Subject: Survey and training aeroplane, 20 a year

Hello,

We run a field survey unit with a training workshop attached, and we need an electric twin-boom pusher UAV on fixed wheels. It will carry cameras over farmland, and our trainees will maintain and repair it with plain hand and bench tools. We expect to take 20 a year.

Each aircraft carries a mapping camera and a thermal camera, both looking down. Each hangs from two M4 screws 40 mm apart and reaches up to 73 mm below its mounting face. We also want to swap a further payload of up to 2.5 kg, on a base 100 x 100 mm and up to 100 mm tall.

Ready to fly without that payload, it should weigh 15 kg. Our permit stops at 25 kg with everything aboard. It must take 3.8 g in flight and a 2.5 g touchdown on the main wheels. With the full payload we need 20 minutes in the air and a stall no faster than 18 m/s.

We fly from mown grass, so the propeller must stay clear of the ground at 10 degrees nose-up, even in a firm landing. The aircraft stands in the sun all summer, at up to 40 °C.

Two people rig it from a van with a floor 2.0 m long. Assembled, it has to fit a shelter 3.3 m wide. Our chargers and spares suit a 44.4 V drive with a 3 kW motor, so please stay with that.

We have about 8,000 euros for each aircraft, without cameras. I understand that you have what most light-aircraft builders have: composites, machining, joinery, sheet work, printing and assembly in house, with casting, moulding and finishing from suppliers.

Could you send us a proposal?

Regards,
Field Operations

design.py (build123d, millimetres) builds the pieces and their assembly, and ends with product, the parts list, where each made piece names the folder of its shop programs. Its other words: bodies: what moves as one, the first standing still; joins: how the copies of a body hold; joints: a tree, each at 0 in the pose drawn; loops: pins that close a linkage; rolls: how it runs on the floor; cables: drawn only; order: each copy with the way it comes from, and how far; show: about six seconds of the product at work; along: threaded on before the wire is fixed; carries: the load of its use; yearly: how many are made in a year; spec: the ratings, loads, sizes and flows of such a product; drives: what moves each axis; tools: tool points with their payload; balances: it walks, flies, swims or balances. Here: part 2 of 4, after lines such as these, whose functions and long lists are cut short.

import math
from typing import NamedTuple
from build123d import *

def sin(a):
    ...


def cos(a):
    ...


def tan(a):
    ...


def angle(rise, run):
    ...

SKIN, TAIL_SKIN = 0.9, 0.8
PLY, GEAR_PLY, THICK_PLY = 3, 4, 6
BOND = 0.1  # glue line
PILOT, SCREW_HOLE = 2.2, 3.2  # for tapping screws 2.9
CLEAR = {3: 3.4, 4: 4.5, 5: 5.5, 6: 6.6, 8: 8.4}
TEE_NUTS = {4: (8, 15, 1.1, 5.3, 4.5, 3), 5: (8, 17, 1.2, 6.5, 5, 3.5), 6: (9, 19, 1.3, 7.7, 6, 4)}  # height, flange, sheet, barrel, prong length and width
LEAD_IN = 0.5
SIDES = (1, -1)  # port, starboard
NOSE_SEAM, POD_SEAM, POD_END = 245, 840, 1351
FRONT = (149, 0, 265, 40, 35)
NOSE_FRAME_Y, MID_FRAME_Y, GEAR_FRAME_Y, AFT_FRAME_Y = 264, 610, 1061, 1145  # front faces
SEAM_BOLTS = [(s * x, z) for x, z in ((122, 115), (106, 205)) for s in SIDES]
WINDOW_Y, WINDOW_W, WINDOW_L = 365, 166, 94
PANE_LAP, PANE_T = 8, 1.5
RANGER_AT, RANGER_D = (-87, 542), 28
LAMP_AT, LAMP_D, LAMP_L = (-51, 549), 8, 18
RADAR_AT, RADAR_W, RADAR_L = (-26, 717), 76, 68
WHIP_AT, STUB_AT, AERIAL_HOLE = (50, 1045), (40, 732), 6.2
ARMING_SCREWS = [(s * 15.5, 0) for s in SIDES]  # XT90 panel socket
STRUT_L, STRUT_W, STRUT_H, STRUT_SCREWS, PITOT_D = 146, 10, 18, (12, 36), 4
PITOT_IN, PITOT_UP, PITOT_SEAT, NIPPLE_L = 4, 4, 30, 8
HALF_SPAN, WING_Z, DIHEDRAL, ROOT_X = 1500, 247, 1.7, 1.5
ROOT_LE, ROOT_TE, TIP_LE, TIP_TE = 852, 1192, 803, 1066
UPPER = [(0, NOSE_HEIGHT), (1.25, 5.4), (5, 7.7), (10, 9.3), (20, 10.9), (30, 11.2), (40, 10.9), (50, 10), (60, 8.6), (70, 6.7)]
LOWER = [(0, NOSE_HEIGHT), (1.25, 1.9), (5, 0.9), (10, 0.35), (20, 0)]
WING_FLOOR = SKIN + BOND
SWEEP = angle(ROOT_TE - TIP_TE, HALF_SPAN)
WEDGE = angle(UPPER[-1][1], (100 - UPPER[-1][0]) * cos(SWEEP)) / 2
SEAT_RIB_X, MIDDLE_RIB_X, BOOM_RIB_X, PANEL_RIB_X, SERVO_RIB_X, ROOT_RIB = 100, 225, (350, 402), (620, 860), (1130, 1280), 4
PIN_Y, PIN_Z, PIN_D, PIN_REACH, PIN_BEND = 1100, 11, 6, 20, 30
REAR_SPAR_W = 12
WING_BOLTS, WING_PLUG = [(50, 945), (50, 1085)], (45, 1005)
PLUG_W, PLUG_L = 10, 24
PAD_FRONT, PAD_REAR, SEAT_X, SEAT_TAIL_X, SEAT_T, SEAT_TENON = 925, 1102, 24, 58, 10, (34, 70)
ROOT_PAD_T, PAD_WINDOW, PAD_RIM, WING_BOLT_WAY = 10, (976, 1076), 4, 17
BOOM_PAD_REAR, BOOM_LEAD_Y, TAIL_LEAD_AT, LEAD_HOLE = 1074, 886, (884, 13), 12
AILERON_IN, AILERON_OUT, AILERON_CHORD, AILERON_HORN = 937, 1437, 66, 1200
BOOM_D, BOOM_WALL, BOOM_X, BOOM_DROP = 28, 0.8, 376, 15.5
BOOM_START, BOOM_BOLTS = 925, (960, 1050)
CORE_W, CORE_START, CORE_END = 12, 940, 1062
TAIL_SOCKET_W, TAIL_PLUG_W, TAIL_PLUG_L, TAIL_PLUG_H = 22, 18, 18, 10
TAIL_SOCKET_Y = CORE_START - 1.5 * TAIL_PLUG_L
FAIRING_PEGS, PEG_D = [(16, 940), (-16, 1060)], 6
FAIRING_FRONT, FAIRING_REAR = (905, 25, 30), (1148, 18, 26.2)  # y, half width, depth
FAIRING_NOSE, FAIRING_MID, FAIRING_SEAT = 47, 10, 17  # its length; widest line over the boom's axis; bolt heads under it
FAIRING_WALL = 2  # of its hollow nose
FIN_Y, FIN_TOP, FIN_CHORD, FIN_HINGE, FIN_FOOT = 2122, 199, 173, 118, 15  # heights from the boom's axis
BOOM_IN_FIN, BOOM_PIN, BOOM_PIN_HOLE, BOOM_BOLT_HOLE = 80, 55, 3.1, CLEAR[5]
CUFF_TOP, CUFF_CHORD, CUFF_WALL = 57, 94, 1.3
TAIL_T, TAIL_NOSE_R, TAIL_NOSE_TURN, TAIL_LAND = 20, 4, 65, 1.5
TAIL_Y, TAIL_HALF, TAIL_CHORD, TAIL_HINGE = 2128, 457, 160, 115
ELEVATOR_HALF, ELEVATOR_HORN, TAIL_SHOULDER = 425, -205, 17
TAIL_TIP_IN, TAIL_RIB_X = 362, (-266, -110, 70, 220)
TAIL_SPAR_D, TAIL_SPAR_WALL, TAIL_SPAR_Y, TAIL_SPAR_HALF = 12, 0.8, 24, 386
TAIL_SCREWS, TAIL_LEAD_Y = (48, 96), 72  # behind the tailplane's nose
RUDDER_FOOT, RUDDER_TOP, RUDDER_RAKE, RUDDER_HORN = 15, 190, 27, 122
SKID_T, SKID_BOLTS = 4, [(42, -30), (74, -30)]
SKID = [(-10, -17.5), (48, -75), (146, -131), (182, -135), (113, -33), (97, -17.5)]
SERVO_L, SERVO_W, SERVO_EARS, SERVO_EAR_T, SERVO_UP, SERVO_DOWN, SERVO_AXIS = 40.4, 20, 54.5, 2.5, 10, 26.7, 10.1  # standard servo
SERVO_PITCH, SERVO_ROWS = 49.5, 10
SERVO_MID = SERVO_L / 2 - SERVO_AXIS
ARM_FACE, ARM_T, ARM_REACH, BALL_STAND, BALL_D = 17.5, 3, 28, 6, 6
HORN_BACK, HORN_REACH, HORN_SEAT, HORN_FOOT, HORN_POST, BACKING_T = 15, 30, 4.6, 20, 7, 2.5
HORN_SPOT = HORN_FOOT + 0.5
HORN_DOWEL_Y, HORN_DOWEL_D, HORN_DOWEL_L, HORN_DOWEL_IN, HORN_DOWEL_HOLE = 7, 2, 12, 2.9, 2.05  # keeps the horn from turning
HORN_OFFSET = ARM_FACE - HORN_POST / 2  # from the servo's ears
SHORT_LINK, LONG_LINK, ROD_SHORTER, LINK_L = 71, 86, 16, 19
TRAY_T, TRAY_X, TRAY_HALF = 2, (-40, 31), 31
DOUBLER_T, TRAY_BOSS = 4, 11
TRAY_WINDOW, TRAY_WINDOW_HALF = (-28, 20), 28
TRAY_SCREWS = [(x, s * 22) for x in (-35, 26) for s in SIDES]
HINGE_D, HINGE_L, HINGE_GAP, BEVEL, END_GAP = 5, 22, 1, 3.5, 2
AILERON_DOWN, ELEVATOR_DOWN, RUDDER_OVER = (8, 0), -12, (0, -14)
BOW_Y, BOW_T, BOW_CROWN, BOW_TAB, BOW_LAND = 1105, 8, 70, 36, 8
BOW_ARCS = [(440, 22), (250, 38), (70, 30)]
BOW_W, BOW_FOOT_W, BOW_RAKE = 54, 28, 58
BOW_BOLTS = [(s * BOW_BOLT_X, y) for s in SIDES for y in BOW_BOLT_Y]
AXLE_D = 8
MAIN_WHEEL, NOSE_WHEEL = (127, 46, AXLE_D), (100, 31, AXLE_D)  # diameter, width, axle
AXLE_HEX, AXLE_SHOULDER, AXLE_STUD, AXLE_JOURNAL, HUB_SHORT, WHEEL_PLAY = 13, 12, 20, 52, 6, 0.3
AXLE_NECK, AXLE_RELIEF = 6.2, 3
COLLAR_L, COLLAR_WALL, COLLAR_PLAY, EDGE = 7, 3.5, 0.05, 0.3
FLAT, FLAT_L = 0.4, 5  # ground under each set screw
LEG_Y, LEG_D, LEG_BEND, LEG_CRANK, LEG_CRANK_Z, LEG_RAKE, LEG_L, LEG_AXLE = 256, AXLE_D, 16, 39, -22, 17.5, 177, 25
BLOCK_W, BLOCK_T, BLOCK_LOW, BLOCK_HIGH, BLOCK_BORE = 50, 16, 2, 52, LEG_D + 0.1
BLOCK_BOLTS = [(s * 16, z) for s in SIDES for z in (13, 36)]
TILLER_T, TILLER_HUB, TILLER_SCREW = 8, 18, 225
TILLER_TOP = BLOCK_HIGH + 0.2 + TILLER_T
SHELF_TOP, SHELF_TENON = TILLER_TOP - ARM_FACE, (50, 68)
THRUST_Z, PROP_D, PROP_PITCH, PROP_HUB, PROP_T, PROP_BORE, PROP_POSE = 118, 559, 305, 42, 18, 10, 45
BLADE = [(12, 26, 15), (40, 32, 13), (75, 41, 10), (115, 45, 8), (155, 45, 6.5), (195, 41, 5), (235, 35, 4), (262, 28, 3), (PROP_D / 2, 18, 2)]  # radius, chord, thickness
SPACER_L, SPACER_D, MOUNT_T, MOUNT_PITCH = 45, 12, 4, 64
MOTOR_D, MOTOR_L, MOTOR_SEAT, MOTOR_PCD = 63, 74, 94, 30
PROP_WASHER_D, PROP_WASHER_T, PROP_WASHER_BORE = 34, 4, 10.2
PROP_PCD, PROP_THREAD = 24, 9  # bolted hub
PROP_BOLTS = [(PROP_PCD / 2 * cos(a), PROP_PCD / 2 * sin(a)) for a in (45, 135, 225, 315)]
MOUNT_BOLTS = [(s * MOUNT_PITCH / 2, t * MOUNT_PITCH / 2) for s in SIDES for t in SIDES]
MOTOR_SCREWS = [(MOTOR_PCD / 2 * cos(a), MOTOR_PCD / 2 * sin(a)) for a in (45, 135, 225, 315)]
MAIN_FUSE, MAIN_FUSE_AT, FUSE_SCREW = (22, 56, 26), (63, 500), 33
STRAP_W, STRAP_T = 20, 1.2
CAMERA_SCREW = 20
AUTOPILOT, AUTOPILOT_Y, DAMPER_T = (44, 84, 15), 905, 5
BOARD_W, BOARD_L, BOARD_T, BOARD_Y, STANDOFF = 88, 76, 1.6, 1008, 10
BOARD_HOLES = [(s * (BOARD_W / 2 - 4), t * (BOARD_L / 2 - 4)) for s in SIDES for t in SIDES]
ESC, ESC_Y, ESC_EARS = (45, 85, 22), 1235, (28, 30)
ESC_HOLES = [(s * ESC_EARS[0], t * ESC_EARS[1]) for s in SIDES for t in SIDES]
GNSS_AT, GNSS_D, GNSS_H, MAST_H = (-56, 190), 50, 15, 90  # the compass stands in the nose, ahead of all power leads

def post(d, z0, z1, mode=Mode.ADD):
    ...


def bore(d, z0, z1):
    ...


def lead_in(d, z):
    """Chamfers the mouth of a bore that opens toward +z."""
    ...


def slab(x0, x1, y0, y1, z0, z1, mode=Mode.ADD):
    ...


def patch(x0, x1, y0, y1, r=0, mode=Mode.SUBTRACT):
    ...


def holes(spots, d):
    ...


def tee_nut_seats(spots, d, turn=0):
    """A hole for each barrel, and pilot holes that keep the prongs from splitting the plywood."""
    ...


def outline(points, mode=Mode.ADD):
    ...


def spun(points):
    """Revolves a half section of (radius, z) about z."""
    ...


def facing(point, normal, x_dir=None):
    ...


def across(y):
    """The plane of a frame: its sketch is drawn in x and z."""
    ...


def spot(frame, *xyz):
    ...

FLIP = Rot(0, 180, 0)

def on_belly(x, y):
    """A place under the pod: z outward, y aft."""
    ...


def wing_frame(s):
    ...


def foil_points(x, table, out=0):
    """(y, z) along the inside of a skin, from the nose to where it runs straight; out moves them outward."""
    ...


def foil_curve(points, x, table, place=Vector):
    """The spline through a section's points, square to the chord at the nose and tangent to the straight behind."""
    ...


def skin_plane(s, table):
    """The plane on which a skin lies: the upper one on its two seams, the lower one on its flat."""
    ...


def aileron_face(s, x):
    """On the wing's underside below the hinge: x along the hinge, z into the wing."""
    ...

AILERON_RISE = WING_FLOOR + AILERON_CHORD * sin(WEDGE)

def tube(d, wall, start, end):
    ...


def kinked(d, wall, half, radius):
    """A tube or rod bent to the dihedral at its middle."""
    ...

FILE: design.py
def make_incidence_pin():
    return kinked(PIN_D, 0, PIN_REACH, PIN_BEND)


def strip(half_section, start, end, mitres=(0, 0)):
    """A sawn strip along x, alike above and below; half_section is (y, z), and a mitre moves its end along x with y."""
    with BuildPart() as stock:
        with BuildSketch(Plane.YZ.offset(start - 60)):
            outline(half_section + [(y, -z) for y, z in half_section[::-1]])
        extrude(amount=end - start + 120)
        for x, mitre, keep in ((start, mitres[0], Keep.TOP), (end, mitres[1], Keep.BOTTOM)):
            split(bisect_by=Plane((x, 0, 0), z_dir=(cos(mitre), -sin(mitre), 0)), keep=keep)
    return stock.part


def along_hinge(x):
    return (x - AILERON_HORN) / cos(SWEEP)


AILERON_HINGES = [along_hinge(AILERON_IN + 35 + k * (AILERON_OUT - AILERON_IN - 70) / 3) for k in range(4)]
ELEVATOR_HINGES = [x - ELEVATOR_HORN for x in (-340, -165, 0, 165, 340)]
RUDDER_HINGES = [z - RUDDER_HORN for z in (RUDDER_FOOT + 25, RUDDER_TOP - 32)]


def drill_hinges(stations, depth):
    with Locations(*[facing((x, 0, 0), (0, 1, 0)) for x in stations]):
        bore(HINGE_D + BOND, 0, depth)


REAR_SPAR = ([(-y, (AILERON_CHORD + y) * tan(WEDGE)) for y in (HINGE_GAP + REAR_SPAR_W, HINGE_GAP)],
             along_hinge(ROOT_X + ROOT_RIB + 0.3), along_hinge(HALF_SPAN - PLY - 0.3), (-SWEEP, -SWEEP))


def make_rear_spar():
    with BuildPart() as spar:
        add(strip(*REAR_SPAR))
        drill_hinges(AILERON_HINGES, -HINGE_L)
    return spar.part


def surface_section(chord, shoulder):
    return [(HINGE_GAP / 2, 1), (HINGE_GAP / 2 + BEVEL, shoulder / 2), (chord, 1)]


def control_surface(chord, shoulder, start, end, mitres, hinges):
    with BuildPart() as surface:
        add(strip(surface_section(chord, shoulder), start, end, mitres))
        drill_hinges(hinges, HINGE_L + 1)
        with Locations((0, HORN_BACK)):
            bore(CLEAR[3], -shoulder, shoulder)
            for s in SIDES:
                bore(HORN_SPOT, s * HORN_SEAT, s * shoulder)
            with Locations((0, HORN_DOWEL_Y)):
                bore(HORN_DOWEL_HOLE, -shoulder, shoulder)
    return surface.part


AILERON_SHOULDER = 2 * (1 + (AILERON_CHORD - HINGE_GAP / 2 - BEVEL) * tan(WEDGE))
AILERON = (AILERON_CHORD, AILERON_SHOULDER, along_hinge(AILERON_IN), along_hinge(AILERON_OUT), (-SWEEP, -SWEEP), AILERON_HINGES)
RUDDER = (FIN_CHORD - FIN_HINGE, TAIL_SHOULDER, RUDDER_FOOT - RUDDER_HORN, RUDDER_TOP - RUDDER_HORN, (0, -RUDDER_RAKE), RUDDER_HINGES)
ELEVATOR = (TAIL_CHORD - TAIL_HINGE, TAIL_SHOULDER, -ELEVATOR_HALF - ELEVATOR_HORN, ELEVATOR_HALF - ELEVATOR_HORN, (0, 0), ELEVATOR_HINGES)


def make_aileron():
    return control_surface(*AILERON)


def make_root_pad():
    """The pod hangs on its front bar, which spans from root rib to seat rib; a tongue holds the wing socket"""
    inner, outer = ROOT_X + ROOT_RIB + BOND, SEAT_RIB_X - PLY / 2 - BOND
    (x, y), tongue = WING_PLUG, PLUG_W / 2 + BOND + PAD_RIM
    with BuildPart() as pad:
        with BuildSketch():
            patch(inner, outer, PAD_FRONT, PAD_REAR, mode=Mode.ADD)
            patch(inner + PAD_RIM, outer - PAD_RIM, *PAD_WINDOW, PAD_RIM)
            patch(x - tongue, x + tongue, PAD_WINDOW[0] - 2 * PAD_RIM, y + PLUG_L / 2 + BOND + PAD_RIM, PAD_RIM, Mode.ADD)
            patch(0, PIN_REACH + 2, PIN_Y - PIN_D / 2 - 1, PAD_REAR + 1)  # clears the incidence pin
            holes(WING_BOLTS, CLEAR[5])
            with Locations(WING_PLUG):
                Rectangle(PLUG_W + 2 * BOND, PLUG_L + 2 * BOND, mode=Mode.SUBTRACT)
        extrude(amount=ROOT_PAD_T / 2, both=True)
    return pad.part


def make_boom_pad():
    half = (BOOM_RIB_X[1] - BOOM_RIB_X[0] - PLY) / 2 - BOND
    with BuildPart() as pad:
        with BuildSketch():
            patch(-half, half, PAD_FRONT, BOOM_PAD_REAR, mode=Mode.ADD)
            tee_nut_seats([(0, y) for y in BOOM_BOLTS], 5)
            holes(FAIRING_PEGS, PEG_D + 2 * BOND)
            patch(-12, 12, BOOM_BOLTS[0] + 22, BOOM_BOLTS[1] - 22, 10)
        extrude(amount=THICK_PLY)
    return pad.part


# ======== Booms and tail
def boom_frame(s):
    return wing_frame(s) * Pos(s * BOOM_X, 0, -BOOM_DROP)


def fin_frame(s):
    """On the boom's axis at the fin's leading edge, upright."""
    return Pos(spot(boom_frame(s), 0, FIN_Y, 0))


FIN_X = fin_frame(1).position.X
TAILPLANE = Pos(0, TAIL_Y, fin_frame(1).position.Z + FIN_TOP + TAIL_T / 2)


def make_boom_fairing():
    under = foil_curve([(y, z + BOOM_DROP) for y, z in foil_points(BOOM_X, LOWER, SKIN + 3 * BOND)], BOOM_X, LOWER)
    with BuildPart() as fairing:
        y, half, depth = FAIRING_FRONT
        nose = [(y - FAIRING_NOSE * cos(a), half * sin(a), depth * sin(a)) for a in range(6, 91, 12)]
        hollow = [(y - (FAIRING_NOSE - FAIRING_WALL) * cos(a), (half - FAIRING_WALL) * sin(a), (depth - FAIRING_WALL) * sin(a)) for a in range(12, 85, 12)]
        for rows, straight, mode in ((nose, False, Mode.ADD), ((FAIRING_FRONT, FAIRING_REAR), True, Mode.ADD), (hollow, False, Mode.SUBTRACT)):
            for y, half, depth in rows:
                with BuildSketch(across(y)):
                    with Locations((0, FAIRING_MID)):
                        Ellipse(half, depth)
            loft(ruled=straight, mode=mode)
        with BuildSketch(Plane.YZ):  # bedded on the wing
            with BuildLine():
                add(under)
                Polyline(under @ 1, (BOOM_START, BOOM_DROP), (ROOT_TE, BOOM_DROP), (ROOT_TE, 60), ((under @ 0).X, 60), under @ 0)
            make_face()
        extrude(amount=40, both=True, mode=Mode.SUBTRACT)
        with Locations(facing((0, 0, 0), (0, 1, 0))):
            bore(BOOM_D + 0.3, BOOM_START, ROOT_TE)
            lead_in(BOOM_D + 0.3, FAIRING_REAR[0])
        with BuildSketch(Plane.XY.offset(-TAIL_PLUG_H / 2)):  # ways for the leads and the plug, and the tail socket's seat between two shoulders
            patch(-6, 6, BOOM_LEAD_Y - 9, TAIL_SOCKET_Y, 4, Mode.ADD)
            patch(-TAIL_PLUG_W / 2 - 0.5, TAIL_PLUG_W / 2 + 0.5, TAIL_SOCKET_Y, BOOM_START + 8, mode=Mode.ADD)
            with Locations((0, TAIL_SOCKET_Y)):
                Rectangle(TAIL_SOCKET_W + 0.3, TAIL_PLUG_L + 0.3)
        extrude(amount=30, mode=Mode.SUBTRACT)
        with BuildSketch(Plane.XY.offset(6)):  # lightened from above
            for y0, y1 in ((BOOM_BOLTS[0] + 14, BOOM_BOLTS[1] - 14), (BOOM_BOLTS[1] + 14, FAIRING_REAR[0] - 14)):
                patch(-15, 15, y0, y1, 6, Mode.ADD)
        extrude(amount=30, mode=Mode.SUBTRACT)
        with Locations(*[(0, y) for y in BOOM_BOLTS]):
            bore(CLEAR[5], -30, 0)
            bore(7, 0, 30)
            bore(10.5, -30, -FAIRING_SEAT)
        with Locations(*FAIRING_PEGS):  # set it true to the boom pad's nuts
            add(pin(PEG_D, BOOM_DROP - 2, BOOM_DROP + WING_FLOOR + THICK_PLY))
    return fairing.part


def boom(s):
    with BuildPart() as pipe:
        with Locations(facing((0, 0, 0), (0, 1, 0))):
            add(tube(BOOM_D, BOOM_WALL, BOOM_START, FIN_Y + BOOM_IN_FIN))
        with Locations(*[(0, y) for y in BOOM_BOLTS]):
            bore(BOOM_BOLT_HOLE, -BOOM_D, BOOM_D)
        with Locations(Pos(0, FIN_Y + BOOM_PIN, 0) * Rot(0, 90 + s * DIHEDRAL, 0)):
            bore(BOOM_PIN_HOLE, -BOOM_D, BOOM_D)
    return pipe.part


def make_boom_left():
    return boom(1)


def make_boom_right():
    return boom(-1)


def make_boom_core():
    """Stands between the boom's walls, so that the bolts clamp solid material; the leads pass on both sides"""
    with BuildPart() as core:
        with BuildSketch(across(CORE_END)):
            Circle(BOOM_D / 2 - BOOM_WALL - BOND)
            Rectangle(CORE_W, BOOM_D, mode=Mode.INTERSECT)
        extrude(amount=CORE_END - CORE_START)
        with BuildSketch(Plane.YZ):
            patch(BOOM_BOLTS[0] + 14, BOOM_BOLTS[1] - 14, -8, 8, 6, Mode.ADD)
        extrude(amount=CORE_W, both=True, mode=Mode.SUBTRACT)
        with Locations(*[(0, y) for y in BOOM_BOLTS]):
            bore(CLEAR[5], -BOOM_D, BOOM_D)
    return core.part


def tail_section(inset, end, trailing_edge=None):
    """The section of fin and tailplane from the nose (x = 0) to end."""
    rest = 90 - TAIL_NOSE_TURN
    flank = (TAIL_T / 2 - TAIL_NOSE_R * sin(TAIL_NOSE_TURN) - TAIL_LAND * sin(rest)) / (1 - cos(rest))
    with BuildSketch() as section:
        with BuildLine():
            nose = CenterArc((TAIL_NOSE_R, 0), TAIL_NOSE_R - inset, 180 - TAIL_NOSE_TURN, 2 * TAIL_NOSE_TURN)
            for s, corner in zip(SIDES, (nose @ 0, nose @ 1)):
                land = PolarLine(corner, TAIL_LAND, s * rest)
                arc = JernArc(land @ 1, land % 1, flank - inset, -s * rest)
                taper = [(trailing_edge, s)] if trailing_edge else []
                Polyline(arc @ 1, (end, (arc @ 1).Y), *taper, (trailing_edge or end, 0))
        make_face()
    return section.sketch


UPRIGHT = Plane((0, 0, 0), (0, 1, 0), (0, 0, 1))  # a tail section in a fin


def fin(s):
    rear, wall = FIN_HINGE - HINGE_GAP, 1
    tray = fin_frame(s).inverse() * LINKAGES[3 + (s < 0)].tray
    screws = [(0, TAIL_Y - FIN_Y + y) for y in TAIL_SCREWS]
    with BuildPart() as blade:
        extrude(UPRIGHT.offset(-FIN_FOOT) * tail_section(0, rear), FIN_FOOT + FIN_TOP)
        extrude(UPRIGHT.offset(-FIN_FOOT) * tail_section(0, rear, FIN_CHORD), FIN_FOOT + RUDDER_FOOT - END_GAP)
        slab(-20, 20, -1, BOOM_IN_FIN + 1.5, -20, BOOM_D / 2 + 1.7, Mode.SUBTRACT)  # steps over the boom
        extrude(UPRIGHT.offset(BOOM_D / 2 + 3) * tail_section(wall, rear - 1.5), FIN_TOP - BOOM_D / 2 - 5, mode=Mode.SUBTRACT)
        with BuildSketch(Plane.XY.offset(wall - FIN_FOOT)):
            half = TAIL_T / 2 - wall
            outline([(-half, BOOM_IN_FIN), (half, BOOM_IN_FIN), (half, rear - 1.5), (2, FIN_CHORD - 14), (-2, FIN_CHORD - 14), (-half, rear - 1.5)])
        extrude(amount=FIN_FOOT + RUDDER_FOOT - END_GAP - 2 * wall, mode=Mode.SUBTRACT)
        slab(-half, half, BOOM_IN_FIN + 3, rear - 1.5, 0, BOOM_D, Mode.SUBTRACT)  # the leads rise here
        with Locations(*[facing((0, rear, RUDDER_HORN + z), (0, -1, 0)) for z in RUDDER_HINGES]):
            post(9, 0, HINGE_L - 6)
            bore(HINGE_D + 2 * BOND, -1, HINGE_L)
        with Locations(*screws):
            post(11, FIN_TOP - 11, FIN_TOP)
            bore(5, FIN_TOP - 12, FIN_TOP)
        with Locations((0, TAIL_Y - FIN_Y + TAIL_LEAD_Y)):
            bore(10, FIN_TOP - 5, FIN_TOP)
        with Locations(tray):
            slab(*TRAY_WINDOW, -TRAY_WINDOW_HALF - 0.3, TRAY_WINDOW_HALF + 0.3, -1, 2, Mode.SUBTRACT)
            with Locations(*TRAY_SCREWS):
                post(7, 0.5, TRAY_BOSS + wall)
                bore(PILOT, -1, TRAY_BOSS + wall)
    return blade.part


def make_fin_left():
    return fin(1)


def make_fin_right():
    return fin(-1)


def make_tail_cuff():
    """The socket that joins boom, fin and skid."""
    r, low = BOOM_D / 2, -FIN_FOOT - 2
    with BuildPart() as cuff:
        extrude(UPRIGHT.offset(low) * tail_section(-CUFF_WALL - BOND, CUFF_CHORD), CUFF_TOP - low)
        with BuildSketch(Plane.XY):
            outline([(0, 10), (r + 1, 10), (r + 2.3, 24), (r + 2.3, BOOM_IN_FIN), (r - 4, CUFF_CHORD - 0.5), (0, CUFF_CHORD - 0.5)])
        revolve(axis=Axis.Y)
        with BuildSketch(Plane.YZ):  # the skid's cheeks
            outline([(14, low + 2), (CUFF_CHORD, low + 2), (CUFF_CHORD, -40), (36, -40)])
        extrude(amount=SKID_T / 2 + 2, both=True)
        slab(-SKID_T / 2 - BOND, SKID_T / 2 + BOND, 0, CUFF_CHORD, -41, SKID[-1][1] + BOND, Mode.SUBTRACT)
        with Locations(facing((0, 0, 0), (0, 1, 0))):
            bore(BOOM_D + 2 * BOND, -5, BOOM_IN_FIN)
            bore(16, BOOM_IN_FIN, BOOM_IN_FIN + 2)
        extrude(UPRIGHT.offset(r + 1.6) * tail_section(-BOND, CUFF_CHORD + 1), CUFF_TOP, mode=Mode.SUBTRACT)
        slab(-TAIL_T / 2 - BOND, TAIL_T / 2 + BOND, BOOM_IN_FIN + 1.4, CUFF_CHORD + 1, -FIN_FOOT - BOND, CUFF_TOP, Mode.SUBTRACT)
        for (y, z), d in (((BOOM_PIN, 0), BOOM_PIN_HOLE), *((at, CLEAR[3]) for at in SKID_BOLTS)):
            with Locations(facing((0, y, z), (1, 0, 0))):
                bore(d, -20, 20)
    return cuff.part


def make_skid():
    with BuildPart() as skid:
        with BuildSketch(Plane.YZ) as blank:
            outline(SKID)
            fillet(blank.vertices().sort_by(Axis.Y)[:3], 2)
            holes(SKID_BOLTS, CLEAR[3])
        extrude(amount=SKID_T / 2, both=True)
    return skid.part


def make_rudder():
    return control_surface(*RUDDER)


def make_elevator():
    return control_surface(*ELEVATOR)


TAIL_REAR, TAIL_OPEN = TAIL_HINGE - HINGE_GAP, ELEVATOR_HALF + END_GAP
TAIL_INSET = TAIL_SKIN + BOND


def make_tailplane_skin():
    with BuildPart() as skin:
        with BuildSketch(Plane.YZ):
            add(tail_section(0, TAIL_REAR))
            add(tail_section(TAIL_SKIN, TAIL_REAR + 1), mode=Mode.SUBTRACT)
        extrude(amount=TAIL_OPEN, both=True)
        with Locations(TAILPLANE.inverse() * LINKAGES[2].tray):
            slab(*TRAY_WINDOW, -TRAY_WINDOW_HALF - 0.3, TRAY_WINDOW_HALF + 0.3, -1, 2, Mode.SUBTRACT)
            with Locations(*TRAY_SCREWS):
                bore(SCREW_HOLE, -1, 2)
        with Locations(*[(s * FIN_X, y) for s in SIDES for y in TAIL_SCREWS]):
            bore(CLEAR[4], -TAIL_T, TAIL_T)
        with Locations((-FIN_X, TAIL_LEAD_Y)):
            bore(10, -TAIL_T, 0)  # elevator lead
    return skin.part


def make_tailplane_rib():
    with BuildPart() as plate:
        with BuildSketch(Plane.YZ):
            add(tail_section(TAIL_INSET, TAIL_REAR - REAR_SPAR_W - BOND))
            holes([(TAIL_SPAR_Y, 0)], TAIL_SPAR_D + 2 * BOND)
            patch(40, 92, -5.5, 5.5, 5)
        extrude(amount=PLY / 2, both=True)
    return plate.part


def make_tailplane_tube():
    return tube(TAIL_SPAR_D, TAIL_SPAR_WALL, -TAIL_SPAR_HALF, TAIL_SPAR_HALF)


def make_tailplane_spar():
    half = TAIL_T / 2 - TAIL_INSET
    with BuildPart() as spar:
        slab(-TAIL_TIP_IN + BOND, TAIL_TIP_IN - BOND, -HINGE_GAP - REAR_SPAR_W, -HINGE_GAP, -half, half)
        drill_hinges([x + ELEVATOR_HORN for x in ELEVATOR_HINGES], -HINGE_L)
    return spar.part


def make_tailplane_tip():
    """The tip, with the spigot that takes the fin's screws."""
    with BuildPart() as tip:
        extrude(Plane.YZ.offset(TAIL_OPEN) * tail_section(0, TAIL_REAR, TAIL_CHORD), TAIL_HALF - TAIL_OPEN)
        with BuildSketch(Plane.XY) as plan:
            patch(TAIL_OPEN - 30, TAIL_HALF, -0.1, TAIL_CHORD + 30, 12, Mode.ADD)
        extrude(amount=TAIL_T, both=True, mode=Mode.INTERSECT)
        extrude(Plane.YZ.offset(TAIL_TIP_IN) * tail_section(TAIL_INSET, TAIL_REAR), TAIL_OPEN - TAIL_TIP_IN)
        extrude(Plane.YZ.offset(TAIL_TIP_IN + 4) * tail_section(TAIL_INSET + 1, TAIL_REAR - 1.2), TAIL_HALF - TAIL_TIP_IN - 12, mode=Mode.SUBTRACT)
        with Locations(*[(FIN_X, y) for y in TAIL_SCREWS]):
            post(11, 1.4 - TAIL_T / 2, TAIL_T / 2 - 1.4)
            bore(CLEAR[4], -TAIL_T, TAIL_T)
        with Locations((FIN_X, TAIL_LEAD_Y)):
            bore(10, -TAIL_T, TAIL_T)
        with Locations(facing((TAIL_TIP_IN, TAIL_SPAR_Y, 0), (1, 0, 0))):
            bore(TAIL_SPAR_D + 2 * BOND, -1, 5)
        slab(TAIL_TIP_IN - 1, TAIL_TIP_IN + 5, 56, 88, -6, 6, Mode.SUBTRACT)
    return tip.part


# ======== Linkages
class Linkage(NamedTuple):
    """A servo, its rod and what it turns. face lies under the hinge: x along it, y aft, z inward; hand is the way of the servo's shaft."""
    name: str
    face: Location
    hand: int
    rise: float
    tilt: float
    length: float
    pose: float = 0
    pin: tuple = (HORN_BACK, -HORN_REACH)
    depth: float = SERVO_W / 2 - TRAY_T

    def axis(self, turn=0):
        return self.face * Pos(0, 0, self.rise) * Rot(-self.tilt - turn, 0, 0)

    def pin_at(self, turn):
        p = spot(self.face.inverse() * self.axis(turn), 0, *self.pin)
        return Vector(p.Y, p.Z)

    @property
    def shaft(self):
        pin = self.pin_at(0)
        return Vector(pin.X - math.sqrt(self.length**2 - (pin.Y - self.depth + ARM_REACH) ** 2), self.depth)

    @property
    def arm_tip(self):
        span = self.pin_at(self.pose) - self.shaft
        opening = math.degrees(math.acos((ARM_REACH**2 + span.length**2 - self.length**2) / (2 * ARM_REACH * span.length)))
        return self.shaft + span.normalized().rotate(Axis.Z, -opening) * ARM_REACH

    def seated(self, point, stand, toward):
        """A place stand out from the servo's ears, with z along its shaft."""
        return self.face * facing((self.hand * (stand - HORN_OFFSET), point.X, point.Y), (self.hand, 0, 0), (0, toward.X, toward.Y))

    @property
    def servo(self):
        return self.seated(self.shaft, 0, Vector(-1, 0))

    @property
    def output(self):
        return self.seated(self.shaft, 0, self.arm_tip - self.shaft)

    @property
    def balls(self):
        ends = (self.arm_tip, self.pin_at(self.pose))
        return [self.seated(a, ARM_FACE + BALL_STAND, b - a) for a, b in (ends, ends[::-1])]

    @property
    def tray(self):
        return self.face * Pos(-self.hand * HORN_OFFSET, self.shaft.X + SERVO_MID, 0) * Rot(0, 0, 90 - 90 * self.hand)

    @property
    def surface(self):
        return self.axis(self.pose) * Rot(0, 90 - 90 * self.hand, 0)

    @property
    def horn(self):
        return self.axis(self.pose) * Pos(0, HORN_BACK, -HORN_SEAT) * FLIP

    @property
    def backing(self):
        return self.axis(self.pose) * Pos(0, HORN_BACK, HORN_SEAT)


LINKAGES = [
    *(Linkage(f"{side} aileron", wing_frame(s) * aileron_face(s, AILERON_HORN), s, AILERON_RISE, WEDGE, LONG_LINK, down)
      for side, s, down in zip(("left", "right"), SIDES, AILERON_DOWN)),
    Linkage("elevator", TAILPLANE * Pos(ELEVATOR_HORN, TAIL_HINGE, -TAIL_T / 2), 1, TAIL_T / 2, 0, SHORT_LINK, ELEVATOR_DOWN),
    *(Linkage(f"{side} rudder", fin_frame(s) * facing((s * TAIL_T / 2, FIN_HINGE, RUDDER_HORN), (-s, 0, 0), (0, 0, s)), s, TAIL_T / 2, 0, SHORT_LINK, over)
      for side, s, over in zip(("left", "right"), SIDES, RUDDER_OVER)),
    Linkage("steering", facing((0, LEG_Y, TILLER_TOP - HORN_POST / 2), (-1, 0, 0), (0, 0, 1)), 1, 0, 0, SHORT_LINK, 0, (0, -ARM_REACH), 0),
]
SURFACES, STEERING = LINKAGES[:5], LINKAGES[5]
HINGES = [(link, link.hand * x) for link, stations in zip(SURFACES, (AILERON_HINGES, AILERON_HINGES, ELEVATOR_HINGES, RUDDER_HINGES, RUDDER_HINGES)) for x in stations]
SERVO_HOLES = [(s * SERVO_PITCH / 2 - SERVO_MID, t * SERVO_ROWS / 2) for s in SIDES for t in SIDES]


def make_servo_tray():
    half, depth = SERVO_L / 2 + 0.3, SERVO_W / 2 - TRAY_T
    with BuildPart() as tray:
        with BuildSketch():
            patch(*TRAY_X, -TRAY_HALF, TRAY_HALF, 9, Mode.ADD)
            patch(-SERVO_DOWN - 0.5, 1, -half, half)
            patch(0, TRAY_WINDOW[1] - 1, -SERVO_EARS / 2 - 0.3, SERVO_EARS / 2 + 0.3)
            holes(TRAY_SCREWS, SCREW_HOLE)
        extrude(amount=-TRAY_T)
        for s in SIDES:
            slab(-9, 0, s * half, s * (TRAY_WINDOW_HALF - 0.2), 0, SERVO_W - TRAY_T - 1)
        with Locations(*[facing((0, s * SERVO_PITCH / 2, depth + t * SERVO_ROWS / 2), (1, 0, 0)) for s in SIDES for t in SIDES]):
            bore(PILOT, -10, 1)
    return tray.part


def make_servo_doubler():
    """Glued inside the skin round a servo's window"""
    with BuildPart() as ring:
        with BuildSketch():
            patch(TRAY_X[0] - 3, TRAY_X[1] + 3, -TRAY_HALF - 1, TRAY_HALF + 1, 3, Mode.ADD)
            patch(*TRAY_WINDOW, -TRAY_WINDOW_HALF - 0.3, TRAY_WINDOW_HALF + 0.3)
        extrude(amount=DOUBLER_T)
        with Locations(*TRAY_SCREWS):
            post(7, 0, TRAY_BOSS)
            bore(PILOT, 0, TRAY_BOSS)
    return ring.part


HORN_PIN = HORN_REACH - HORN_SEAT
HORN_PROFILE = [(HORN_FOOT / 2, 0), (HORN_FOOT / 2, 2), (HORN_POST / 2, 12), (HORN_POST / 2, HORN_PIN + 3.5), (HORN_POST / 2 - 0.5, HORN_PIN + 4)]
HORN_THREAD, HORN_DRILLED = 10, 13


def make_control_horn():
    with BuildPart() as horn:
        spun([(0, 0), *HORN_PROFILE, (0, HORN_PROFILE[-1][1])])
        bore(3, 0, HORN_THREAD)
        bore(2.5, 0, HORN_DRILLED)
        with Locations((0, HORN_DOWEL_Y)):
            bore(HORN_DOWEL_HOLE, 0, HORN_DOWEL_IN + 0.2)
        with Locations(facing((0, 0, HORN_PIN), (1, 0, 0))):
            bore(3, -HORN_POST, HORN_POST)
    return horn.part


BACKING_PROFILE = [(HORN_FOOT / 2, 0), (HORN_FOOT / 2, 1), (4, BACKING_T)]


def make_horn_backing():
    with BuildPart() as washer:
        spun([(CLEAR[3] / 2, 0), *BACKING_PROFILE, (CLEAR[3] / 2, BACKING_T)])
    return washer.part


# ======== Landing gear
BOW = on_belly(0, BOW_Y) * FLIP  # z up, on the belly


def bow_path():
    """Lengths along half of the bow's middle layer, each with its radius or 0."""
    path = [(BOW_CROWN, 0)]
    for radius, turn in BOW_ARCS:
        path += [(radius * math.radians(turn), radius), (BOW_LAND, 0)]
    return path[:-1]


def bow_at(run):
    """x, z and slope at that length from the crown."""
    x, z, slope = 0, -BOW_T / 2, 0
    for length, radius in bow_path():
        step, run = min(run, length), max(run - length, 0)
        turned = slope + (math.degrees(step / radius) if radius else 0)
        x += radius * (sin(turned) - sin(slope)) if radius else step * cos(slope)
        z -= radius * (cos(slope) - cos(turned)) if radius else step * sin(slope)
        slope = turned
    return x, z, slope


BOW_RUN = sum(length for length, _ in bow_path())
BOW_X, BOW_KNEE, _ = bow_at(BOW_RUN)


def bow_edges(run):
    """The y of the front and rear edge: the legs rake aft and narrow as they fall."""
    fall = (bow_at(run)[1] + BOW_T / 2) / (BOW_KNEE + BOW_T / 2)
    return [BOW_RAKE * fall + s * (BOW_W + (BOW_FOOT_W - BOW_W) * fall) / 2 for s in (-1, 1)]


def bow_section(run):
    x, z, slope = bow_at(run)
    out = Vector(sin(slope), 0, cos(slope)) * BOW_T / 2
    front, rear = (Vector(x, y, z) for y in bow_edges(run))
    return Wire.make_polygon([front - out, rear - out, rear + out, front + out])

def make_main_bow():
    with BuildPart() as bow:
        start = 0
        for length, radius in bow_path():
            count = 8 if radius else 1
            add(Solid.make_loft([bow_section(start + length * k / count) for k in range(count + 1)], ruled=not radius))
            start += length
        with BuildSketch(Plane.YZ.offset(BOW_X)):
            patch(*bow_edges(BOW_RUN), BOW_KNEE, BOW_KNEE - BOW_TAB, mode=Mode.ADD)
            with Locations((BOW_RAKE, BOW_KNEE - BOW_TAB)):
                Circle(BOW_FOOT_W / 2)
                Circle(CLEAR[8] / 2, mode=Mode.SUBTRACT)
        extrude(amount=BOW_T / 2, both=True)
        mirror(about=Plane.YZ)
        with Locations(*BOW_BOLTS):
            bore(CLEAR[6], -BOW_T - 1, 1)
    return bow.part


AXLES = [BOW * facing((s * (BOW_X + BOW_T / 2), BOW_RAKE, BOW_KNEE - BOW_TAB), (s, 0, 0), (0, 1, 0)) for s in SIDES]
MAIN_HUB = MAIN_WHEEL[1] - HUB_SHORT
MAIN_WHEELS = [axle * Pos(0, 0, AXLE_SHOULDER + WHEEL_PLAY + MAIN_HUB / 2) for axle in AXLES]
MAIN_COLLARS = [wheel * Pos(0, 0, MAIN_HUB / 2 + WHEEL_PLAY) for wheel in MAIN_WHEELS]
NOSE_AXLE = facing((0, LEG_Y + LEG_L * sin(LEG_RAKE), LEG_CRANK_Z - LEG_L * cos(LEG_RAKE)), (1, 0, 0), (0, 1, 0))
NOSE_HUB = NOSE_WHEEL[1]
NOSE_COLLARS = [Pos(0, LEG_Y, BLOCK_LOW - COLLAR_L), *(NOSE_AXLE * Pos(0, 0, z) for z in (-NOSE_HUB / 2 - WHEEL_PLAY - COLLAR_L, NOSE_HUB / 2 + WHEEL_PLAY))]
TILLER = Pos(0, LEG_Y, TILLER_TOP - TILLER_T)
BLOCK = Pos(0, LEG_Y, 0)
AXLE_FLAT = Pos(0, 0, AXLE_SHOULDER + 2 * WHEEL_PLAY + MAIN_HUB + COLLAR_L / 2)
LEG_FLATS = [*(place * Pos(0, 0, COLLAR_L / 2) for place in NOSE_COLLARS), TILLER * Pos(0, 0, TILLER_T / 2) * Rot(0, 0, TILLER_SCREW)]


def flats(*places):
    """Seats for set screws, on a shaft along each place's z, facing its x."""
    with Locations(*places):
        slab(AXLE_D / 2 - FLAT, AXLE_D / 2 + 1, -AXLE_D / 2, AXLE_D / 2, -FLAT_L / 2, FLAT_L / 2, Mode.SUBTRACT)


def make_main_axle():
    d, tip = AXLE_D, AXLE_SHOULDER + AXLE_JOURNAL
    with BuildPart() as axle:
        with BuildSketch():
            RegularPolygon(AXLE_HEX / 2, 6, major_radius=False)
        extrude(amount=AXLE_SHOULDER)
        spun([(0, -AXLE_STUD), (3, -AXLE_STUD), (4, 1 - AXLE_STUD), (4, -AXLE_RELIEF), (AXLE_NECK / 2, -AXLE_RELIEF), (AXLE_NECK / 2, 0), (0, 0)])  # M8, with its relief
        spun([(0, AXLE_SHOULDER), (d / 2, AXLE_SHOULDER), (d / 2, tip - 0.5), (d / 2 - 0.5, tip), (0, tip)])
        flats(AXLE_FLAT)
    return axle.part


def make_collar():
    with BuildPart() as ring:
        post(AXLE_D + 2 * COLLAR_WALL, 0, COLLAR_L)
        chamfer(ring.edges().filter_by(GeomType.CIRCLE), EDGE)
        bore(AXLE_D + COLLAR_PLAY, 0, COLLAR_L)
        with Locations(facing((0, 0, COLLAR_L / 2), (1, 0, 0))):
            bore(3, 0, AXLE_D + COLLAR_WALL)
    return ring.part


def leg_points():
    axle = NOSE_AXLE.position
    return [Vector(0, LEG_Y, TILLER_TOP), Vector(0, LEG_Y, LEG_CRANK_Z), Vector(-LEG_CRANK, LEG_Y, LEG_CRANK_Z), axle - (LEG_CRANK, 0, 0), axle + (LEG_AXLE, 0, 0)]


def make_nose_leg():
    with BuildPart() as leg:
        with BuildLine() as path:
            FilletPolyline(*leg_points(), radius=LEG_BEND)
        with BuildSketch(Plane(leg_points()[0])):
            Circle(LEG_D / 2)
        sweep(path=path.wire())
        chamfer(leg.faces().filter_by(GeomType.PLANE).edges(), LEAD_IN)
        flats(*LEG_FLATS)
    return leg.part


def make_nose_block():
    with BuildPart() as block:
        slab(-BLOCK_W / 2, BLOCK_W / 2, -BLOCK_T / 2, BLOCK_T / 2, BLOCK_LOW, BLOCK_HIGH)
        bore(BLOCK_BORE, BLOCK_LOW, BLOCK_HIGH)
        with Locations(*[facing((x, 0, z), (0, 1, 0)) for x, z in BLOCK_BOLTS]):
            bore(4, -BLOCK_T, BLOCK_T)
    return block.part


TILLER_SET = facing((0, 0, TILLER_T / 2), (cos(TILLER_SCREW), sin(TILLER_SCREW), 0))


def make_tiller():
    with BuildPart() as arm:
        with BuildSketch():
            lean = math.degrees(math.asin((TILLER_HUB / 2 - 4.5) / ARM_REACH))
            outline([(x + r * sin(lean), s * r * cos(lean)) for s, x, r in ((1, 0, TILLER_HUB / 2), (-1, 0, TILLER_HUB / 2), (-1, ARM_REACH, 4.5), (1, ARM_REACH, 4.5))])
            Circle(TILLER_HUB / 2)
            with Locations((ARM_REACH, 0)):
                Circle(4.5)
            holes([(0, 0)], LEG_D + COLLAR_PLAY)
            holes([(ARM_REACH, 0)], 3)
        extrude(amount=TILLER_T)
        with Locations(TILLER_SET):
            bore(4, 0, TILLER_HUB)
    return arm.part


def make_steering_shelf():
    y, face = STEERING.servo.position.Y + SERVO_MID, NOSE_FRAME_Y
    with BuildPart() as shelf:
        with BuildSketch():
            half = [(22, y - 38), (SHELF_TENON[1] + 8, face - 24), (SHELF_TENON[1] + 8, face), (SHELF_TENON[1], face), (SHELF_TENON[1], face + THICK_PLY),
                    (SHELF_TENON[0], face + THICK_PLY), (SHELF_TENON[0], face), (BLOCK_W / 2 + 2, face), (BLOCK_W / 2 + 2, face - BLOCK_T - 3)]
            outline(half + [(-x, y) for x, y in half[::-1]])
            patch(-SERVO_W / 2 - 0.25, SERVO_W / 2 + 0.25, y - SERVO_L / 2 - 0.25, y + SERVO_L / 2 + 0.25)
            holes([(t * SERVO_ROWS / 2, y + s * SERVO_PITCH / 2) for s in SIDES for t in SIDES], PILOT)
        extrude(amount=-THICK_PLY)
    return shelf.part


# ======== Power unit
FIREWALL = facing((0, POD_END, THRUST_Z), (0, 1, 0), (1, 0, 0))
MOTOR = FIREWALL * Pos(0, 0, SPACER_L + MOUNT_T)
PROP = MOTOR * Pos(0, 0, MOTOR_SEAT) * Rot(0, 0, -PROP_POSE)


def make_motor_mount():
    with BuildPart() as cross:
        with BuildSketch():
            for turn in (45, 135):
                SlotCenterToCenter(MOUNT_PITCH * math.sqrt(2), 16, rotation=turn)
            Circle(26)
            holes([(0, 0)], 14)
            holes(MOUNT_BOLTS, CLEAR[5])
            holes(MOTOR_SCREWS, CLEAR[4])
        extrude(amount=-MOUNT_T)
    return cross.part


def make_motor_spacer():
    with BuildPart() as spacer:
        post(SPACER_D, 0, SPACER_L)
        chamfer(spacer.edges().filter_by(GeomType.CIRCLE), EDGE)
        bore(CLEAR[5], 0, SPACER_L)
    return spacer.part


PROP_WASHER_PROFILE = [(PROP_WASHER_D / 2, 0), (PROP_WASHER_D / 2, PROP_WASHER_T - LEAD_IN), (PROP_WASHER_D / 2 - LEAD_IN, PROP_WASHER_T)]


def make_propeller_washer():
    with BuildPart() as washer:
        spun([(PROP_WASHER_BORE / 2, 0), *PROP_WASHER_PROFILE, (PROP_WASHER_BORE / 2, PROP_WASHER_T)])
        with Locations(*PROP_BOLTS):
            bore(CLEAR[4], 0, PROP_WASHER_T)
    return washer.part


def make_distribution_board():
    with BuildPart() as board:
        with BuildSketch():
            Rectangle(BOARD_W, BOARD_L)
            holes(BOARD_HOLES, 3.2)
        extrude(amount=BOARD_T)
    return board.part


def make_autopilot_damper():
    with BuildPart() as pad:
        with BuildSketch():
            RectangleRounded(*AUTOPILOT[:2], 4)
            RectangleRounded(AUTOPILOT[0] - 20, AUTOPILOT[1] - 24, 4, mode=Mode.SUBTRACT)
        extrude(amount=DAMPER_T)
    return pad.part


# ======== Bought parts
def hexagon(across_flats, z0, z1, mode=Mode.ADD):
    with BuildSketch(Plane.XY.offset(z0)) as section:
        RegularPolygon(across_flats / 2, 6, major_radius=False)
    extrude(section.sketch, z1 - z0, mode=mode)


def screw(d, length, head, high, dome=False):
    rim = [(head / 2, high * 0.15), (head * 0.42, high * 0.6), (head * 0.27, high)] if dome else [(head / 2, high * 0.9), (head * 0.45, high)]
    with BuildPart() as part:
        spun([(0, -length), (d * 0.38, -length), (d / 2, d * 0.12 - length), (d / 2, 0), (head / 2, 0), *rim, (0, high)])
        hexagon(d * (0.6 if dome else 0.8), high * 0.45, high, Mode.SUBTRACT)
    return part.part


def cap_screw(d, length):  # ISO 4762
    return screw(d, length, {4: 7, 5: 8.5}[d], d)


def button_screw(d, length):  # ISO 7380
    return screw(d, length, {3: 5.7, 4: 7.6, 5: 9.5, 6: 10.5}[d], 0.55 * d, True)


def tapping_screw(length):
    with BuildPart() as part:
        spun([(0, -length), (0.3, -length), (1.45, 2.3 - length), (1.45, 0), (2.75, 0), (2.75, 1.4), (1.8, 2.4), (0, 2.4)])
        slab(-1.4, 1.4, -0.35, 0.35, 1.2, 2.4, Mode.SUBTRACT)
        slab(-0.35, 0.35, -1.4, 1.4, 1.2, 2.4, Mode.SUBTRACT)
    return part.part


def lock_nut(d):  # ISO 7040
    flats, steel, high = {3: (5.5, 2.4, 4), 5: (8, 4.7, 6.2), 8: (13, 6.8, 9.2)}[d]
    with BuildPart() as nut:
        hexagon(flats, 0, steel)
        spun([(0, steel), (flats * 0.47, steel), (flats * 0.4, high), (0, high)])
        bore(d, 0, high)
    return nut.part


def make_rod_nut():  # ISO 4032 M3
    with BuildPart() as nut:
        hexagon(5.5, 0, 2.4)
        bore(3, 0, 2.4)
    return nut.part


WASHERS = {4: (4.3, 9, 0.8), 5: (5.3, 10, 1), 6: (6.4, 12, 1.6)}  # ISO 7089
LARGE_WASHER = (5.3, 15, 1.2)  # ISO 7093 M5


def washer(d, size=None):
    inside, outside, thickness = size or WASHERS[d]
    return tube(outside, (outside - inside) / 2, 0, thickness)


def tee_nut(d):
    high, flange, sheet, barrel, prong, wide = TEE_NUTS[d]
    r = flange / 2
    with BuildPart() as gap:
        with BuildSketch():
            outline([(r - wide, 0), (r + 1.5, 0), (r, prong)])
        extrude(amount=sheet)
    with BuildPart() as tooth:
        with BuildSketch(Plane.XZ):
            outline([(r - wide, sheet), (r - 0.3, sheet), (r - 0.3, 0), (r - 0.8, -prong), (r - wide, 0)])
        extrude(amount=sheet)
    with BuildPart() as nut:
        post(flange, 0, sheet)
        with PolarLocations(0, 4):
            add(gap.part, mode=Mode.SUBTRACT)
            add(tooth.part)
        post(barrel, sheet - high, sheet)
        bore(d, -high, high)
    return nut.part


def pin(d, z0, z1):
    with BuildPart() as part:
        post(d, z0, z1)
        chamfer(part.edges().filter_by(GeomType.CIRCLE), d / 10)
    return part.part


def make_standoff():
    with BuildPart() as part:
        post(0.59 * 2 * 5.5, 0, STANDOFF)
        chamfer(part.edges().filter_by(GeomType.CIRCLE), 0.08 * 5.5)
        with BuildSketch():
            RegularPolygon(5.5 / 2, 6, major_radius=False, rotation=30)
        extrude(amount=STANDOFF, mode=Mode.INTERSECT)
        bore(3, 0, STANDOFF)
    return part.part


def make_servo_case():
    with BuildPart() as case:
        with BuildSketch(Plane.XY.offset(-SERVO_DOWN)):
            patch(SERVO_AXIS - SERVO_L, SERVO_AXIS, -SERVO_W / 2, SERVO_W / 2, 1, Mode.ADD)
        extrude(amount=SERVO_DOWN + SERVO_UP)
        with BuildSketch():
            patch(-SERVO_MID - SERVO_EARS / 2, SERVO_EARS / 2 - SERVO_MID, -SERVO_W / 2, SERVO_W / 2, 1.6, Mode.ADD)
            holes(SERVO_HOLES, SCREW_HOLE)  # grommets with their eyelets
        extrude(amount=SERVO_EAR_T)
        post(13, SERVO_UP, SERVO_UP + 1.6)
        bore(6, SERVO_UP - 4, SERVO_UP + 2)
    return case.part


def make_servo_output():
    """The splined shaft with its clamped aluminium arm."""
    with BuildPart() as output:
        post(5.9, SERVO_UP - 3.9, ARM_FACE)
        post(10, SERVO_UP + 1.8, ARM_FACE)
        with BuildSketch(Plane.XY.offset(ARM_FACE)):
            outline([(0, -5), (ARM_REACH, -3.5), (ARM_REACH, 3.5), (0, 5)])
            with Locations((ARM_REACH, 0)):
                Circle(3.5)
            holes([(ARM_REACH, 0)], 3)
        extrude(amount=-ARM_T)
        post(5.4, ARM_FACE, ARM_FACE + 1.2)
    return output.part


def make_ball_link():
    with BuildPart() as link:
        post(9, -2, 2)
        with Locations(facing((0, 0, 0), (1, 0, 0))):
            post(4, 0, 7)
            post(5.5, 6, LINK_L)
            bore(3, 7, LINK_L)
        Sphere(BALL_D / 2 + 0.03, mode=Mode.SUBTRACT)
    return link.part


def make_ball_stud():
    with BuildPart() as stud:
        Sphere(BALL_D / 2)
        slab(-5, 5, -5, 5, 2.4, 5, Mode.SUBTRACT)
        post(3, -BALL_STAND - 4, -2)
        hexagon(5, -BALL_STAND, 2 - BALL_STAND)
    return stud.part


def hinge_point(fork):
    """Half of a pinned hinge point, its shank along y."""
    s, r = -1 if fork else 1, HINGE_D / 2
    with BuildPart() as half:
        with Locations(facing((0, 0, 0), (0, s, 0))):
            post(HINGE_D, 3, HINGE_L)
        with BuildSketch(Plane.YZ):
            Circle(1.6)
            patch(0, s * 3, -1.2, 1.2, mode=Mode.ADD)
        extrude(amount=r - 0.65 if fork else 0.8, both=True)
        with Locations(facing((0, 0, 0), (1, 0, 0))):
            if fork:
                bore(5.6, -0.9, 0.9)
                post(1.4, -1, 1)
            else:
                bore(1.46, -1, 1)
    return half.part


def tyre(d, width, _):
    with BuildPart() as part:
        with BuildSketch(Plane.XZ) as section:
            patch(d * 0.24, d / 2, -width / 2, width / 2, mode=Mode.ADD)
            fillet(section.vertices().group_by(Axis.X)[-1], width * 0.4)
            fillet(section.vertices().group_by(Axis.X)[0], width * 0.14)
            holes([(d / 2 - width * 0.03, s * width * 0.17) for s in SIDES], width * 0.06)  # tread grooves
        revolve(axis=Axis.Z)
    return part.part


def hub(d, width, axle, length):
    half = [(axle / 2 + 0.05, length / 2), (axle / 2 + 4, length / 2), (axle / 2 + 6, width * 0.2), (d * 0.2, width * 0.26), (d * 0.22, width * 0.38), (d * 0.24, width * 0.38)]
    with BuildPart() as part:
        spun(half + [(r, -z) for r, z in half[::-1]])
    return part.part


def make_motor_stator():
    with BuildPart() as stator:
        post(48, 0, 6)
        post(22, 6, MOTOR_L - 6)
        with BuildSketch(Plane.XY.offset(14)):
            Circle(MOTOR_D / 2 - 5)
            with PolarLocations(MOTOR_D / 2 - 9, 12):
                Rectangle(14, 2, mode=Mode.SUBTRACT)
        extrude(amount=MOTOR_L - 24)
        bore(PROP_BORE + 0.05, 0, MOTOR_L)
        with Locations(*MOTOR_SCREWS):
            bore(4, 0, 6)
    return stator.part


PROP_TAPS = [tuple(Vector(at).rotate(Axis.Z, -PROP_POSE))[:2] for at in PROP_BOLTS]


def make_motor_rotor():
    r, pilot = MOTOR_D / 2, MOTOR_SEAT + PROP_T + PROP_WASHER_T + 2
    with BuildPart() as rotor:
        spun([(0, 1), (PROP_BORE / 2, 1), (PROP_BORE / 2, MOTOR_L - 5.8), (r - 4.6, MOTOR_L - 5.8), (r - 4.6, 9), (r, 9), (r, MOTOR_L - 4), (r - 6, MOTOR_L), (14, MOTOR_L),
              (10, MOTOR_L + 6), (10, MOTOR_SEAT - 12), (PROP_WASHER_D / 2, MOTOR_SEAT - 10), (PROP_WASHER_D / 2, MOTOR_SEAT), (PROP_BORE / 2, MOTOR_SEAT),
              (PROP_BORE / 2, pilot - 1), (PROP_BORE / 2 - 1, pilot), (0, pilot)])
        with Locations(*PROP_TAPS):
            bore(4, MOTOR_SEAT - PROP_THREAD, MOTOR_SEAT)
        with PolarLocations(r - 11.5, 6):
            bore(10, MOTOR_L - 7, MOTOR_L + 1)
    return rotor.part


def make_propeller():
    with BuildPart() as blade:
        for r, chord, thickness in BLADE:
            twist = min(angle(PROP_PITCH, 2 * math.pi * r), 8 + r * 0.4)
            with BuildSketch(Plane.YZ.offset(r)):
                with Locations((0, PROP_T / 2)):
                    Ellipse(chord / 2, thickness / 2, rotation=twist)
        loft()
    with BuildPart() as prop:
        post(PROP_HUB, 0, PROP_T)
        with Locations(Rot(0, 0, 0), Rot(0, 0, 180)):
            add(blade.part)
        bore(PROP_BORE + 0.05, 0, PROP_T)
        with Locations(*PROP_BOLTS):
            bore(4.2, 0, PROP_T)
    return prop.part


def case(width, length, high, r=3):
    with BuildPart() as box:
        slab(-width / 2, width / 2, -length / 2, length / 2, 0, high)
        fillet(box.edges().filter_by(Axis.Y if r > 3 else Axis.Z), r)
    return box.part


def strap(half, high):
    """A hook-and-loop strap round the floor and what lies on it."""
    with BuildPart() as band:
        with BuildSketch(Plane.XZ):
            patch(-half - STRAP_T, half + STRAP_T, -PLY - STRAP_T, high + STRAP_T, 1.6, Mode.ADD)
            patch(-half, half, -PLY, high, 0.4)
        extrude(amount=STRAP_W / 2, both=True)
    return band.part


def make_speed_controller():
    with BuildPart() as esc:
        add(case(*ESC))
        with BuildSketch():
            with Locations(*[(0, s * ESC_EARS[1]) for s in SIDES]):
                SlotOverall(2 * ESC_EARS[0] + 9, 12)
            holes(ESC_HOLES, SCREW_HOLE)
        extrude(amount=3)
        with GridLocations(5, 1, 7, 1):
            slab(-1.5, 1.5, -ESC[1] / 2, ESC[1] / 2, ESC[2] - 6, ESC[2], Mode.SUBTRACT)
    return esc.part


def make_main_fuse():
    with BuildPart() as holder:
        add(case(*MAIN_FUSE))
        with BuildSketch():
            SlotOverall(2 * FUSE_SCREW + 9, 12, rotation=90)
            holes([(0, s * FUSE_SCREW) for s in SIDES], SCREW_HOLE)
        extrude(amount=3)
    return holder.part


def camera(width, length, high, lens, lens_length):
    """Hangs under the floor from z = 0."""
    with BuildPart() as body:
        with Locations((0, 0, -high)):
            add(case(width, length, high))
        post(lens, -high - lens_length, -high)
        bore(lens - 12, -high - lens_length, 3 - high - lens_length)
        with Locations(*[(s * CAMERA_SCREW, 0) for s in SIDES]):
            bore(4, -8, 0)
    return body.part


def make_lens_filter():
    """An aluminium cell with a germanium window 2 thick."""
    with BuildPart() as cell:
        spun([(0, -15), (31, -15), (31, 0), (20, 0), (20, -1.5), (29.5, -1.5), (29.5, -13), (0, -13)])
    return cell.part


def make_camera_pane():
    """Bedded on the belly, it keeps grass and dust off the mapping camera's lens"""
    with BuildPart() as pane:
        with BuildSketch():
            RectangleRounded(WINDOW_W + 2 * PANE_LAP, WINDOW_L + 2 * PANE_LAP, 6 + PANE_LAP)
        extrude(amount=-PANE_T)
    return pane.part


def make_compass_mast():
    with BuildPart() as mast:
        spun([(0, 0), (17, 0), (17, 2), (5, 4), (5, 12), (2.5, 12), (2.5, MAST_H - 10), (5, MAST_H - 10), (5, MAST_H - 3), (17, MAST_H - 2), (17, MAST_H), (0, MAST_H)])
    return mast.part


def aerial(points, lean=0):
    """A bulkhead aerial: a stub through the skin, a foot, and a whip of (radius, length) steps."""
    with BuildPart() as part:
        post(AERIAL_HOLE - 0.2, -7, 0)
        spun([(0, 0), (7, 0), (7, 2), (4, 7), (0, 7)])
        z = 0
        with Locations(Pos(0, 0, 4) * Rot(-lean, 0, 0)):
            for r, length in points:
                post(2 * r, z, z + length)
                z += length
    return part.part


def make_video_aerial():
    """Its rubber foot beds on the belly's corner."""
    with BuildPart() as part:
        post(14, -1, 0.5)
        with Locations(facing((0, 0, -FRONT[3]), (0, 1, 0))):
            bore(2 * FRONT[3], -10, 10)
        post(AERIAL_HOLE - 0.2, -1, 1)
        add(aerial([(4, 25), (3.5, 80)]))
    return part.part


def make_dipole():
    with BuildPart() as part:
        post(AERIAL_HOLE - 0.2, -7, 0)
        post(14, 0, 4)
        post(6, 4, 34)
        with Locations(Pos(0, 0, 34) * Rot(-90, 0, 0)):
            post(2.5, -260, 205)
            post(7, -25, 25)
            post(6, -300, -260)
    return part.part


STATIC_NIPPLE = Pos(0, 0, 5 - PITOT_SEAT) * Rot(25, 0, 0)


def make_pitot_probe():
    """Ram pressure leaves by the straight nipple, that of the four static holes by the slanted one."""
    with BuildPart() as probe:
        post(PITOT_D, -PITOT_SEAT, 62)
        chamfer(probe.edges().group_by(Axis.Z)[-1], 1)
        post(2, -PITOT_SEAT - NIPPLE_L, -PITOT_SEAT)
        with Locations(STATIC_NIPPLE):
            post(2, -NIPPLE_L - 3, 0)
            bore(1.2, -NIPPLE_L - 3, -3.5)
        bore(1.2, -PITOT_SEAT - NIPPLE_L, 62)
        with Locations(*[facing((0, 0, 36), (cos(a), sin(a), 0)) for a in (45, 135, 225, 315)]):
            bore(0.8, 1.1, PITOT_D)
    return probe.part


def make_range_finder():
    with BuildPart() as part:
        spun([(0, -30), (RANGER_D / 2, -30), (RANGER_D / 2, 0), (19, 0), (19, 2), (17, 4), (12, 4), (12, -6), (0, -6)])
    return part.part


def make_radar():
    with BuildPart() as part:
        add(case(RADAR_W, RADAR_L, 3))
        post(29.6, -14, 0)
    return part.part


def make_lamp():
    with BuildPart() as lamp:
        spun([(0, -LAMP_L), (LAMP_D / 2, -LAMP_L), (LAMP_D / 2, 0), (5, 0), (5, 1), (4.5, 1.5), (2.5, 1.5), (1.6, 2.5), (0, 2.5)])
    return lamp.part


def make_switch():
    with BuildPart() as switch:
        slab(-14.5, 14.5, -9.5, 9.5, -20, 0)
        post(12, 0, 12)
        with Locations(Pos(0, 0, 8) * Rot(0, -9, 0)):
            post(5, 0, 21)
        with GridLocations(9.5, 10.5, 2, 2):
            slab(-0.4, 0.4, -3.15, 3.15, -28, -20)
    return switch.part


def panel_nut(d, high):
    with BuildPart() as nut:
        hexagon(d + 2, 0, high)
        bore(d, 0, high)
    return nut.part


def make_arming_socket():  # XT90
    with BuildPart() as socket:
        slab(-11, 11, -6, 6, -18, 0)
        slab(-19, 19, -8, 8, 0, 2.5)
        slab(-9, 9, -4, 4, -8, 2.5, Mode.SUBTRACT)
        with Locations(*ARMING_SCREWS):
            bore(SCREW_HOLE, 0, 2.5)
    return socket.part


def make_arming_plug():
    with BuildPart() as plug:
        with Locations(facing((0, 0, 12), (0, 1, 0))):
            Torus(15, 3)
        split(bisect_by=Plane.XY.offset(6))
        slab(-9.02, 9.02, -4.02, 4.02, -8, 2.5)
        slab(-11, 11, -5, 5, 2.5, 5.5)
        slab(-18.5, 18.5, -5, 5, 5.5, 10)
    return plug.part


def connector(width, length, z0, z1):
    with BuildPart() as part:
        slab(-width / 2, width / 2, -length / 2, length / 2, z0, z1)
        chamfer(part.edges().filter_by(Axis.Z).sort_by(Axis.Y)[:2], 2)  # its key
    return part.part


# ======== Places
MAIN_AXLE, NOSE_HUB_AT = MAIN_WHEELS[0].position, NOSE_AXLE.position
WHEELBASE = MAIN_AXLE - NOSE_HUB_AT
SIT = math.degrees(math.asin((MAIN_WHEEL[0] - NOSE_WHEEL[0]) / 2 / math.hypot(WHEELBASE.Y, WHEELBASE.Z))) - angle(WHEELBASE.Z, WHEELBASE.Y)
AIR = Pos(0, 0, NOSE_WHEEL[0] / 2 - NOSE_HUB_AT.Y * sin(SIT) - NOSE_HUB_AT.Z * cos(SIT)) * Rot(SIT, 0, 0)  # on its three wheels

WINGS = [wing_frame(s) for s in SIDES]
HANDED = [Rot(0, 0, 0), FLIP]
UPPERS, LOWERS = ([frame * skin_plane(s, table).location * Pos(0, 0, z) for frame, s in zip(WINGS, SIDES)] for table, z in ((UPPER, BOND), (LOWER, -BOND)))
BOOMS, FINS = [boom_frame(s) for s in SIDES], [fin_frame(s) for s in SIDES]
WING_BOLTS_AT = [frame * Pos(s * x, y) for frame, s in zip(WINGS, SIDES) for x, y in WING_BOLTS]
BOOM_BOLTS_AT = [frame * Pos(0, y) for frame in BOOMS for y in BOOM_BOLTS]
BOW_BOLTS_AT = [BOW * Pos(x, y) for x, y in BOW_BOLTS]
SEAM_BOLTS_AT = [facing((x, POD_SEAM, z), (0, -1, 0), (1, 0, 0)) for x, z in SEAM_BOLTS]
BLOCK_BOLTS_AT = [facing((x, NOSE_FRAME_Y + THICK_PLY + GEAR_PLY, z), (0, 1, 0)) for x, z in BLOCK_BOLTS]
MOUNT_BOLTS_AT = [FIREWALL * Pos(x, y) for x, y in MOUNT_BOLTS]
TAIL_SCREWS_AT = [TAILPLANE * Pos(s * FIN_X, y) for s in SIDES for y in TAIL_SCREWS]
SKID_BOLTS_AT = [frame * facing((0, y, z), (s, 0, 0)) for frame, s in zip(FINS, SIDES) for y, z in SKID_BOLTS]
